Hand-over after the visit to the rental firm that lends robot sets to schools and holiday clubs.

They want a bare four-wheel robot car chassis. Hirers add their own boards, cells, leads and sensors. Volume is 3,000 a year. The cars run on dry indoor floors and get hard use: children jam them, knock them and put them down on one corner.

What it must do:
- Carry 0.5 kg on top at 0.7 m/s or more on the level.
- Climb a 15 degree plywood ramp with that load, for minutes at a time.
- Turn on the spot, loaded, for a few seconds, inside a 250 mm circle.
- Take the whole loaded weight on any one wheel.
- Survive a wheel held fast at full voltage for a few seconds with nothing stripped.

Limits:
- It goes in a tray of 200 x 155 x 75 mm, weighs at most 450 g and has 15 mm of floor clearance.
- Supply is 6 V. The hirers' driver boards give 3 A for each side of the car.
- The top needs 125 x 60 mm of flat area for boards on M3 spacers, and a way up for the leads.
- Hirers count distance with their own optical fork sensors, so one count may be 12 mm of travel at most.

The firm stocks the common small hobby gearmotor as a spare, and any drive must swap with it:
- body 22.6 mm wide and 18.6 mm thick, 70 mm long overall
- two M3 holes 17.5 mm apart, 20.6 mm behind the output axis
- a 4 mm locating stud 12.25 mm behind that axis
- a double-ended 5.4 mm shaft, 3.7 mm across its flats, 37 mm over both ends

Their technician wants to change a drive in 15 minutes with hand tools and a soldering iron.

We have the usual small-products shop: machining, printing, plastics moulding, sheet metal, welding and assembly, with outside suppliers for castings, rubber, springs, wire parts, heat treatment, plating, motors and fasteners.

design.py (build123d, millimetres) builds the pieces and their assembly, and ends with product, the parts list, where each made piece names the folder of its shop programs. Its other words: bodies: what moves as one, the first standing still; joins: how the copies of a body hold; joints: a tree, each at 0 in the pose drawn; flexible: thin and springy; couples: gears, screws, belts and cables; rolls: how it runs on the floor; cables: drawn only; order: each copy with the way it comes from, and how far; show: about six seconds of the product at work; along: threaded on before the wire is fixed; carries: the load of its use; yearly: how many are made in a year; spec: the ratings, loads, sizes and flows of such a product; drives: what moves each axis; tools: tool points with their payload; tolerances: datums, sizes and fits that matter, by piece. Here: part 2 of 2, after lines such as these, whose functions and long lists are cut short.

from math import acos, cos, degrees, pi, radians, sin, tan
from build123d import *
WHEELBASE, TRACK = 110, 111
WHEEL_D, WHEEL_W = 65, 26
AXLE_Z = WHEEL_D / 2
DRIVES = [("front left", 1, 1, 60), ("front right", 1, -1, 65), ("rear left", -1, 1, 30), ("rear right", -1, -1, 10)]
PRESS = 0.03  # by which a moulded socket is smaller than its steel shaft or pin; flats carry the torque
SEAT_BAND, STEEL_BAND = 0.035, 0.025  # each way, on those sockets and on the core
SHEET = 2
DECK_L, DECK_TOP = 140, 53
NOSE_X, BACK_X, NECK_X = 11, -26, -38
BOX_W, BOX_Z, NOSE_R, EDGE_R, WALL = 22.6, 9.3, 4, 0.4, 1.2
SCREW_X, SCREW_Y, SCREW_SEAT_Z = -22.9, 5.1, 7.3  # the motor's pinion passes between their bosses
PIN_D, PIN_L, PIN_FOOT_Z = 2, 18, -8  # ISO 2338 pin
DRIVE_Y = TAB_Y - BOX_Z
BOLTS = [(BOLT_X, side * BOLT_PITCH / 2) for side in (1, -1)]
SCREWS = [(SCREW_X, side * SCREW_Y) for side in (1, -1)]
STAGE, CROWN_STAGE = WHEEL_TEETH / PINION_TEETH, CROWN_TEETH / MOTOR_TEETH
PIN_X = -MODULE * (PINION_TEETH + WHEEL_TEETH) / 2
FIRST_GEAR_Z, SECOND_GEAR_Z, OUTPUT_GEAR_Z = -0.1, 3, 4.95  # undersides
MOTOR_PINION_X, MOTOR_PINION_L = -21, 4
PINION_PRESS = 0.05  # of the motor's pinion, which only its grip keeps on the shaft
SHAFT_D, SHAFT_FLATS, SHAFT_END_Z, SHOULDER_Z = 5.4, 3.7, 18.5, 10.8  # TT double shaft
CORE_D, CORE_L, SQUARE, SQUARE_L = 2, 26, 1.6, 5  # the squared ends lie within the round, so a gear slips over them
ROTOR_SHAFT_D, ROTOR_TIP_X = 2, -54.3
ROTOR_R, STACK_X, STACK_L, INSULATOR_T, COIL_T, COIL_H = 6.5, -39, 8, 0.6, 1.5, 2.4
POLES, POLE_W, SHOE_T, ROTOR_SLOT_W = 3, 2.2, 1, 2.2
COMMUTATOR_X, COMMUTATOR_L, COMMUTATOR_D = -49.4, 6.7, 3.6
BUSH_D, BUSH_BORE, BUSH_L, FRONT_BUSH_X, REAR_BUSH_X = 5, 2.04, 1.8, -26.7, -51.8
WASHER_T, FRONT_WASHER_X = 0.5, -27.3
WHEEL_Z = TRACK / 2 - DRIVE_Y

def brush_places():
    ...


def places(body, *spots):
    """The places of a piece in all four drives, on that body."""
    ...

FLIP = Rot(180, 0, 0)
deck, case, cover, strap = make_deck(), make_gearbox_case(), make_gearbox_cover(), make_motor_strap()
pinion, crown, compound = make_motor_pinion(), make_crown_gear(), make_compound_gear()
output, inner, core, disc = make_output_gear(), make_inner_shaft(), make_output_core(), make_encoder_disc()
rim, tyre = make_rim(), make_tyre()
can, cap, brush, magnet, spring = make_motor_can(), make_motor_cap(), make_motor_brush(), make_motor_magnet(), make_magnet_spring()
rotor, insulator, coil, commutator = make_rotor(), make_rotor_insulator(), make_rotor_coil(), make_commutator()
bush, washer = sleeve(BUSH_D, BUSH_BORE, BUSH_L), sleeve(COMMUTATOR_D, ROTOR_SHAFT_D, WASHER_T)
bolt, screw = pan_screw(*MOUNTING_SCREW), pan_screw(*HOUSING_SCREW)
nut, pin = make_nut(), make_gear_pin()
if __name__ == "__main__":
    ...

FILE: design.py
    assembly = Compound(children=[
        Location() * deck,  # Deck-1
        *[at * case for at in places("housing")],  # Gearbox case
        *[at * cover for at in places("housing")],  # Gearbox cover
        *[at * strap for at in places("housing")],  # Motor strap
        *[at * pin for at in places("housing", Pos(PIN_X, 0, PIN_FOOT_Z))],  # Gear pin
        *[at * screw for at in places("housing", *[Pos(x, y, SCREW_SEAT_Z) for x, y in SCREWS])],  # Housing screw
        *[at * bolt for at in places("housing", *[Pos(x, y, BOX_Z + SHEET) for x, y in BOLTS])],  # Mounting screw
        *[at * nut for at in places("housing", *[Pos(x, y, -BOX_Z) * FLIP for x, y in BOLTS])],  # Nut
        *[at * can for at in places("housing")],  # Motor can
        *[at * cap for at in places("housing")],  # Motor end cap
        *[at * brush for at in places("housing", *brush_places())],  # Motor brush and terminal
        *[at * magnet for at in places("housing", Location(), FLIP)],  # Motor magnet
        *[at * spring for at in places("housing")],  # Magnet spring
        *[at * bush for at in places("housing", Pos(FRONT_BUSH_X, 0, 0), Pos(REAR_BUSH_X, 0, 0))],  # Rotor bush
        *[at * rotor for at in places("rotor")],  # Motor rotor
        *[at * insulator for at in places("rotor", Pos(STACK_X + STACK_L, 0, 0), Pos(STACK_X, 0, 0) * Rot(0, 180, 0))],  # Rotor insulator
        *[at * coil for at in places("rotor", *[Rot(k * 360 / POLES, 0, 0) for k in range(POLES)])],  # Rotor coil
        *[at * commutator for at in places("rotor", Pos(COMMUTATOR_X, 0, 0))],  # Commutator
        *[at * washer for at in places("rotor", Pos(FRONT_WASHER_X, 0, 0), Pos(COMMUTATOR_X - WASHER_T, 0, 0))],  # Thrust washer
        *[at * pinion for at in places("rotor", Pos(MOTOR_PINION_X, 0, 0) * Rot(0, 90, 0) * Rot(0, 0, 180))],  # Motor pinion
        *[at * crown for at in places("crown")],  # Crown gear
        *[at * compound for at in places("first gear") + places("second gear")],  # Compound gear
        *[at * output for at in places("wheel")],  # Output gear
        *[at * core for at in places("wheel")],  # Output core
        *[at * inner for at in places("wheel", FLIP)],  # Inner shaft
        *[at * disc for at in places("wheel", FLIP * Pos(0, 0, SHOULDER_Z))],  # Encoder disc
        *[at * rim for at in places("wheel", Pos(0, 0, WHEEL_Z))],  # Rim
        *[at * tyre for at in places("wheel", Pos(0, 0, WHEEL_Z))],  # Tyre
    ])

# ---------------------------------------------------------------- product

MOTOR = "size 130 brushed DC motor 3-6 V, 11700 rpm, 1.3 A stalled, D shaft 2 x 9"
WHEEL_RPM, RATED_NM, STALL_NM, PAYLOAD_KG = 240, 0.03, 0.08, 0.5
JAM_NM = 0.16  # what the teeth are sized for: the stalled motor's 5 N mm, if each of the four meshes passes as much as 0.9
MOTOR_FIXED = {"Motor can": 1, "Motor end cap": 1, "Motor brush and terminal": 2, "Motor magnet": 2, "Magnet spring": 1, "Rotor bush": 2}
MOTOR_TURNING = {"Motor rotor": 1, "Rotor insulator": 2, "Rotor coil": 3, "Commutator": 1, "Thrust washer": 2}
YELLOW, LEMON, NATURAL = "#f8d50f plastic", "#e8dc1e plastic", "#f0eee4 plastic"


def copies(n, counts):
    """The names of the n-th drive's copies of these pieces."""
    return [f"{name}-{(n - 1) * count + k + 1}" for name, count in counts.items() for k in range(count)]


def drive(n, name, end, side):
    """Bodies, joints, gearing, joins and order of assembly of the n-th drive."""
    def one(piece):
        return f"{piece}-{n}"

    def two(piece):
        return copies(n, {piece: 2})

    first, second = one("Compound gear"), f"Compound gear-{n + len(DRIVES)}"
    axle, pin = ([end * (WHEELBASE / 2 + x), side * DRIVE_Y, AXLE_Z] for x in (0, PIN_X))
    outboard, inboard, nose, tail = [0, side, 0], [0, -side, 0], [end, 0, 0], [-end, 0, 0]
    hinges = [("wheel", axle, [0, 1, 0]), ("second gear", pin, [0, 1, 0]), ("first gear", axle, [0, 1, 0]), ("crown", pin, [0, 1, 0]),
              ("rotor", [end * (WHEELBASE / 2 + BACK_X), side * DRIVE_Y, AXLE_Z], nose)]
    meshes = [("second gear", "wheel", -STAGE, second, one("Output gear")), ("first gear", "second gear", -STAGE, first, second),
              ("crown", "first gear", -STAGE, one("Crown gear"), first), ("rotor", "crown", -side * CROWN_STAGE, one("Motor pinion"), one("Crown gear"))]
    return {
        "bodies": {f"{name} wheel": [one(p) for p in ("Output gear", "Output core", "Inner shaft", "Encoder disc", "Rim", "Tyre")],
                   f"{name} second gear": [second], f"{name} first gear": [first], f"{name} crown": [one("Crown gear")],
                   f"{name} rotor": [*copies(n, MOTOR_TURNING), one("Motor pinion")]},
        "joints": [{"name": f"{name} {body}", "type": "hinge", "on": "frame", "moves": f"{name} {body}", "at": at, "axis": axis} for body, at, axis in hinges],
        "couples": [{"follows": f"{name} {a}", "drive": f"{name} {b}", "ratio": ratio, "between": [p, q]} for a, b, ratio, p, q in meshes],
        "drives": [{"joint": f"{name} wheel", "by": [one("Motor can"), one("Motor rotor")], "rated": RATED_NM, "peak": STALL_NM, "speed": 6 * WHEEL_RPM}],
        "joins": [[one("Motor pinion"), one("Motor rotor"), "press"],
                  [one("Gear pin"), one("Gearbox case"), "press"], [one("Gearbox cover"), one("Gearbox case"), "press"],
                  [one("Output core"), one("Output gear"), "press"], [one("Output core"), one("Inner shaft"), "press"],
                  [one("Encoder disc"), one("Inner shaft"), "press"], [one("Rim"), one("Output gear"), "press"], [one("Tyre"), one("Rim"), "press"],
                  [one("Motor strap"), one("Gearbox case"), "snap"], [one("Motor strap"), one("Gearbox cover"), "snap"]],
        "order": [
            {"group": f"{name} spindle", "steps": [{"put": [one("Inner shaft")]}, {"put": [one("Output core")], "from": outboard, "travel": 20}]},
            {"group": f"{name} motor", "steps": [{"put": copies(n, MOTOR_FIXED | MOTOR_TURNING)}, {"put": [one("Motor pinion")], "from": nose, "travel": 10}]},
            {"group": f"{name} gearmotor", "steps": [
                {"put": [one("Gearbox case")]},
                {"put": [one("Gear pin")], "from": outboard, "travel": 20},
                {"put": [f"@{name} spindle"], "from": outboard, "travel": 35},
                {"put": [one("Crown gear")], "from": outboard, "travel": 25},
                {"put": [first], "from": outboard, "travel": 20},
                {"put": [second], "from": outboard, "travel": 20},
                {"put": [one("Output gear")], "from": outboard, "travel": 15},
                # teeth, pin, core and both journals are greased here; the grease isn't listed
                {"put": [one("Gearbox cover")], "from": outboard, "travel": 25},
                {"put": two("Housing screw"), "from": outboard, "travel": 25},
                {"put": [f"@{name} motor"], "from": tail, "travel": 25},
                # once the dome is home, the dish is pressed beside it, or each buckle drawn forward, until both bars drop behind the lips
                {"put": [one("Motor strap")], "from": tail, "travel": 30},
                {"put": [one("Encoder disc")], "from": inboard, "travel": 12}]},
            {"put": [f"@{name} gearmotor"], "path": [[0, -side * 11, 0], [0, 0, -35]]},
            {"put": two("Mounting screw"), "from": outboard, "travel": 30},
            # 0.15 N m once the nuts seat, so that the ABS under them doesn't creep
            {"put": two("Nut"), "path": [[0, -side * 6, 0], [0, 0, -35]]},
            {"group": f"{name} road wheel", "steps": [{"put": [one("Rim")]}, {"put": [one("Tyre")], "from": outboard, "travel": 30}]}],
        # the inner shaft's end is backed up while the wheel is pushed on
        "last": [{"put": [f"@{name} road wheel"], "from": outboard, "travel": 15}],
    }


UNITS = [drive(n + 1, name, end, side) for n, (name, end, side, _) in enumerate(DRIVES)]


def gathered(key):
    return [item for unit in UNITS for item in unit[key]]


def motor_part(material, finish, grams):
    return {"bought": MOTOR, "material": material, "finish": finish, "grams": grams}


def held(x, z, d, band):
    """A round seat along z whose band lies evenly about its size."""
    return {"features": [{"at": [x, 0, z], "d": d, "size": [-band, band]}]}


product = {
    "name": "Four-wheel robot car chassis",
    "yearly": 3000,
    "pieces": {
        "Deck": {"folder": "deck", "material": "aluminium 5052-H32", "finish": "anodised aluminium"},
        "Gearbox case": {"folder": "gearbox_case", "material": "ABS", "finish": LEMON},
        "Gearbox cover": {"folder": "gearbox_cover", "material": "ABS", "finish": LEMON},
        "Motor strap": {"folder": "motor_strap", "material": "LDPE", "finish": "clear", "flexible": True},
        "Motor pinion": {"folder": "motor_pinion", "material": "acetal (POM)", "finish": NATURAL},
        "Crown gear": {"folder": "crown_gear", "material": "acetal (POM)", "finish": NATURAL},
        "Compound gear": {"folder": "compound_gear", "material": "acetal (POM)", "finish": NATURAL},
        "Output gear": {"folder": "output_gear", "material": "acetal (POM)", "finish": NATURAL},
        "Inner shaft": {"folder": "inner_shaft", "material": "acetal (POM)", "finish": NATURAL},
        "Output core": {"folder": "output_core", "material": "spring steel 51CrV4", "finish": "steel"},
        "Encoder disc": {"folder": "encoder_disc", "material": "ABS", "finish": "black plastic"},
        "Rim": {"folder": "rim", "material": "ABS", "finish": YELLOW},
        "Tyre": {"folder": "tyre", "material": "rubber NR", "finish": "black rubber"},
        "Gear pin": {"bought": "ISO2338 2x18"},
        "Housing screw": {"bought": "TAPPING 2x14"},
        "Mounting screw": {"bought": "ISO7045 M3x25"},
        "Nut": {"bought": "ISO10511 M3"},
        "Motor can": motor_part("steel", "zinc steel", 5.5),
        "Motor end cap": motor_part("PA6", "#e2dfc8 plastic", 1.1),
        "Motor brush and terminal": motor_part("phosphor bronze", "copper", 0.06),
        "Motor magnet": motor_part("ferrite", "dark grey", 2.2),
        "Magnet spring": motor_part("spring steel", "steel", 0.08),
        "Rotor bush": motor_part("sintered bronze", "bronze", 0.2),
        "Motor rotor": motor_part("steel", "steel", 4.9),
        "Rotor insulator": motor_part("PA6", NATURAL, 0.06),
        "Rotor coil": motor_part("copper", "copper", 0.6),
        "Commutator": motor_part("copper", "copper", 0.2),
        "Thrust washer": motor_part("PA6", NATURAL, 0.01),
    },
    "bodies": {"frame": ["Deck-1"], **{name: body for unit in UNITS for name, body in unit["bodies"].items()}},
    "joins": gathered("joins"),
    "joints": gathered("joints"),
    "couples": gathered("couples"),
    "drives": gathered("drives"),
    "rolls": {"along": [1, 0, 0], "wheels": [[f"{name} wheel", f"Tyre-{n + 1}"] for n, (name, *_) in enumerate(DRIVES)]},
    "tools": [{"on": "Deck-1", "at": [0, 0, DECK_TOP], "payload_kg": PAYLOAD_KG}],
    "carries": [{"on": ["Deck-1"], "newtons": 10 * PAYLOAD_KG}],
    # The kit is sold without supply, driver, board or wire: its interface is the two bare solder tags of each motor.
    # Rail: 6 V from the user's four cells, behind the user's switch and fuse; 0.6 A running free, 5.2 A with all four stalled.
    # Left and right motors: one 3 A H-bridge channel a side, two 26 AWG leads a motor, led up through the deck's 13 mm hole.
    # A rear drive is a front one turned over about its axle, so the two motors of a side are wired alike, like tag to like tag:
    # the front motor's lower tag goes with the rear motor's upper tag. Left and right motors turn opposite ways: to run straight,
    # the lower tags of both front motors and the upper tags of both rear motors have one polarity. Each motor takes 100 nF across its tags.
    # Duty: running straight is within the lasting torque; a turn on the spot with the full payload asks 0.035 to 0.055 N m, and is for seconds only.
    # Encoders: the discs are passive, and no sensor comes with them. As sold they are pushed home, too near the gearbox for an optical fork;
    # a user who adds forks draws each disc out flush with its shaft's end, which leaves 6.2 mm behind it. There is no brake, fan or stop button.
    "cables": [],
    # The pressed seats: their core pins are lapped to size after the first shots
    "tolerances": {"Output core": held(0, 0, CORE_D, STEEL_BAND),
                   "Output gear": held(0, OUTPUT_GEAR_Z + 1.5, CORE_D - PRESS, SEAT_BAND),
                   "Inner shaft": held(0, OUTPUT_GEAR_Z + 1.5, CORE_D - PRESS, SEAT_BAND),
                   "Motor pinion": held(0, MOTOR_PINION_L / 2, ROTOR_SHAFT_D - PINION_PRESS, SEAT_BAND),
                   "Gearbox case": held(PIN_X, PIN_FOOT_Z + 1.5, PIN_D - PRESS, SEAT_BAND)},
    "order": [{"put": ["Deck-1"]}, *gathered("order"), *gathered("last")],
    "show": [{"move": {"roll": 250}, "seconds": 2}, {"move": {"roll": -150}, "seconds": 2.5}, {"move": {"roll": 0}, "seconds": 1.5}],
    "spec": {"size": [WHEELBASE + WHEEL_D, TRACK + WHEEL_W, WHEEL_D], "grams": 370, "volts": 6,
             "loads": [{"joint": f"{name} wheel", "newton_metres": JAM_NM} for name, *_ in DRIVES]},
}
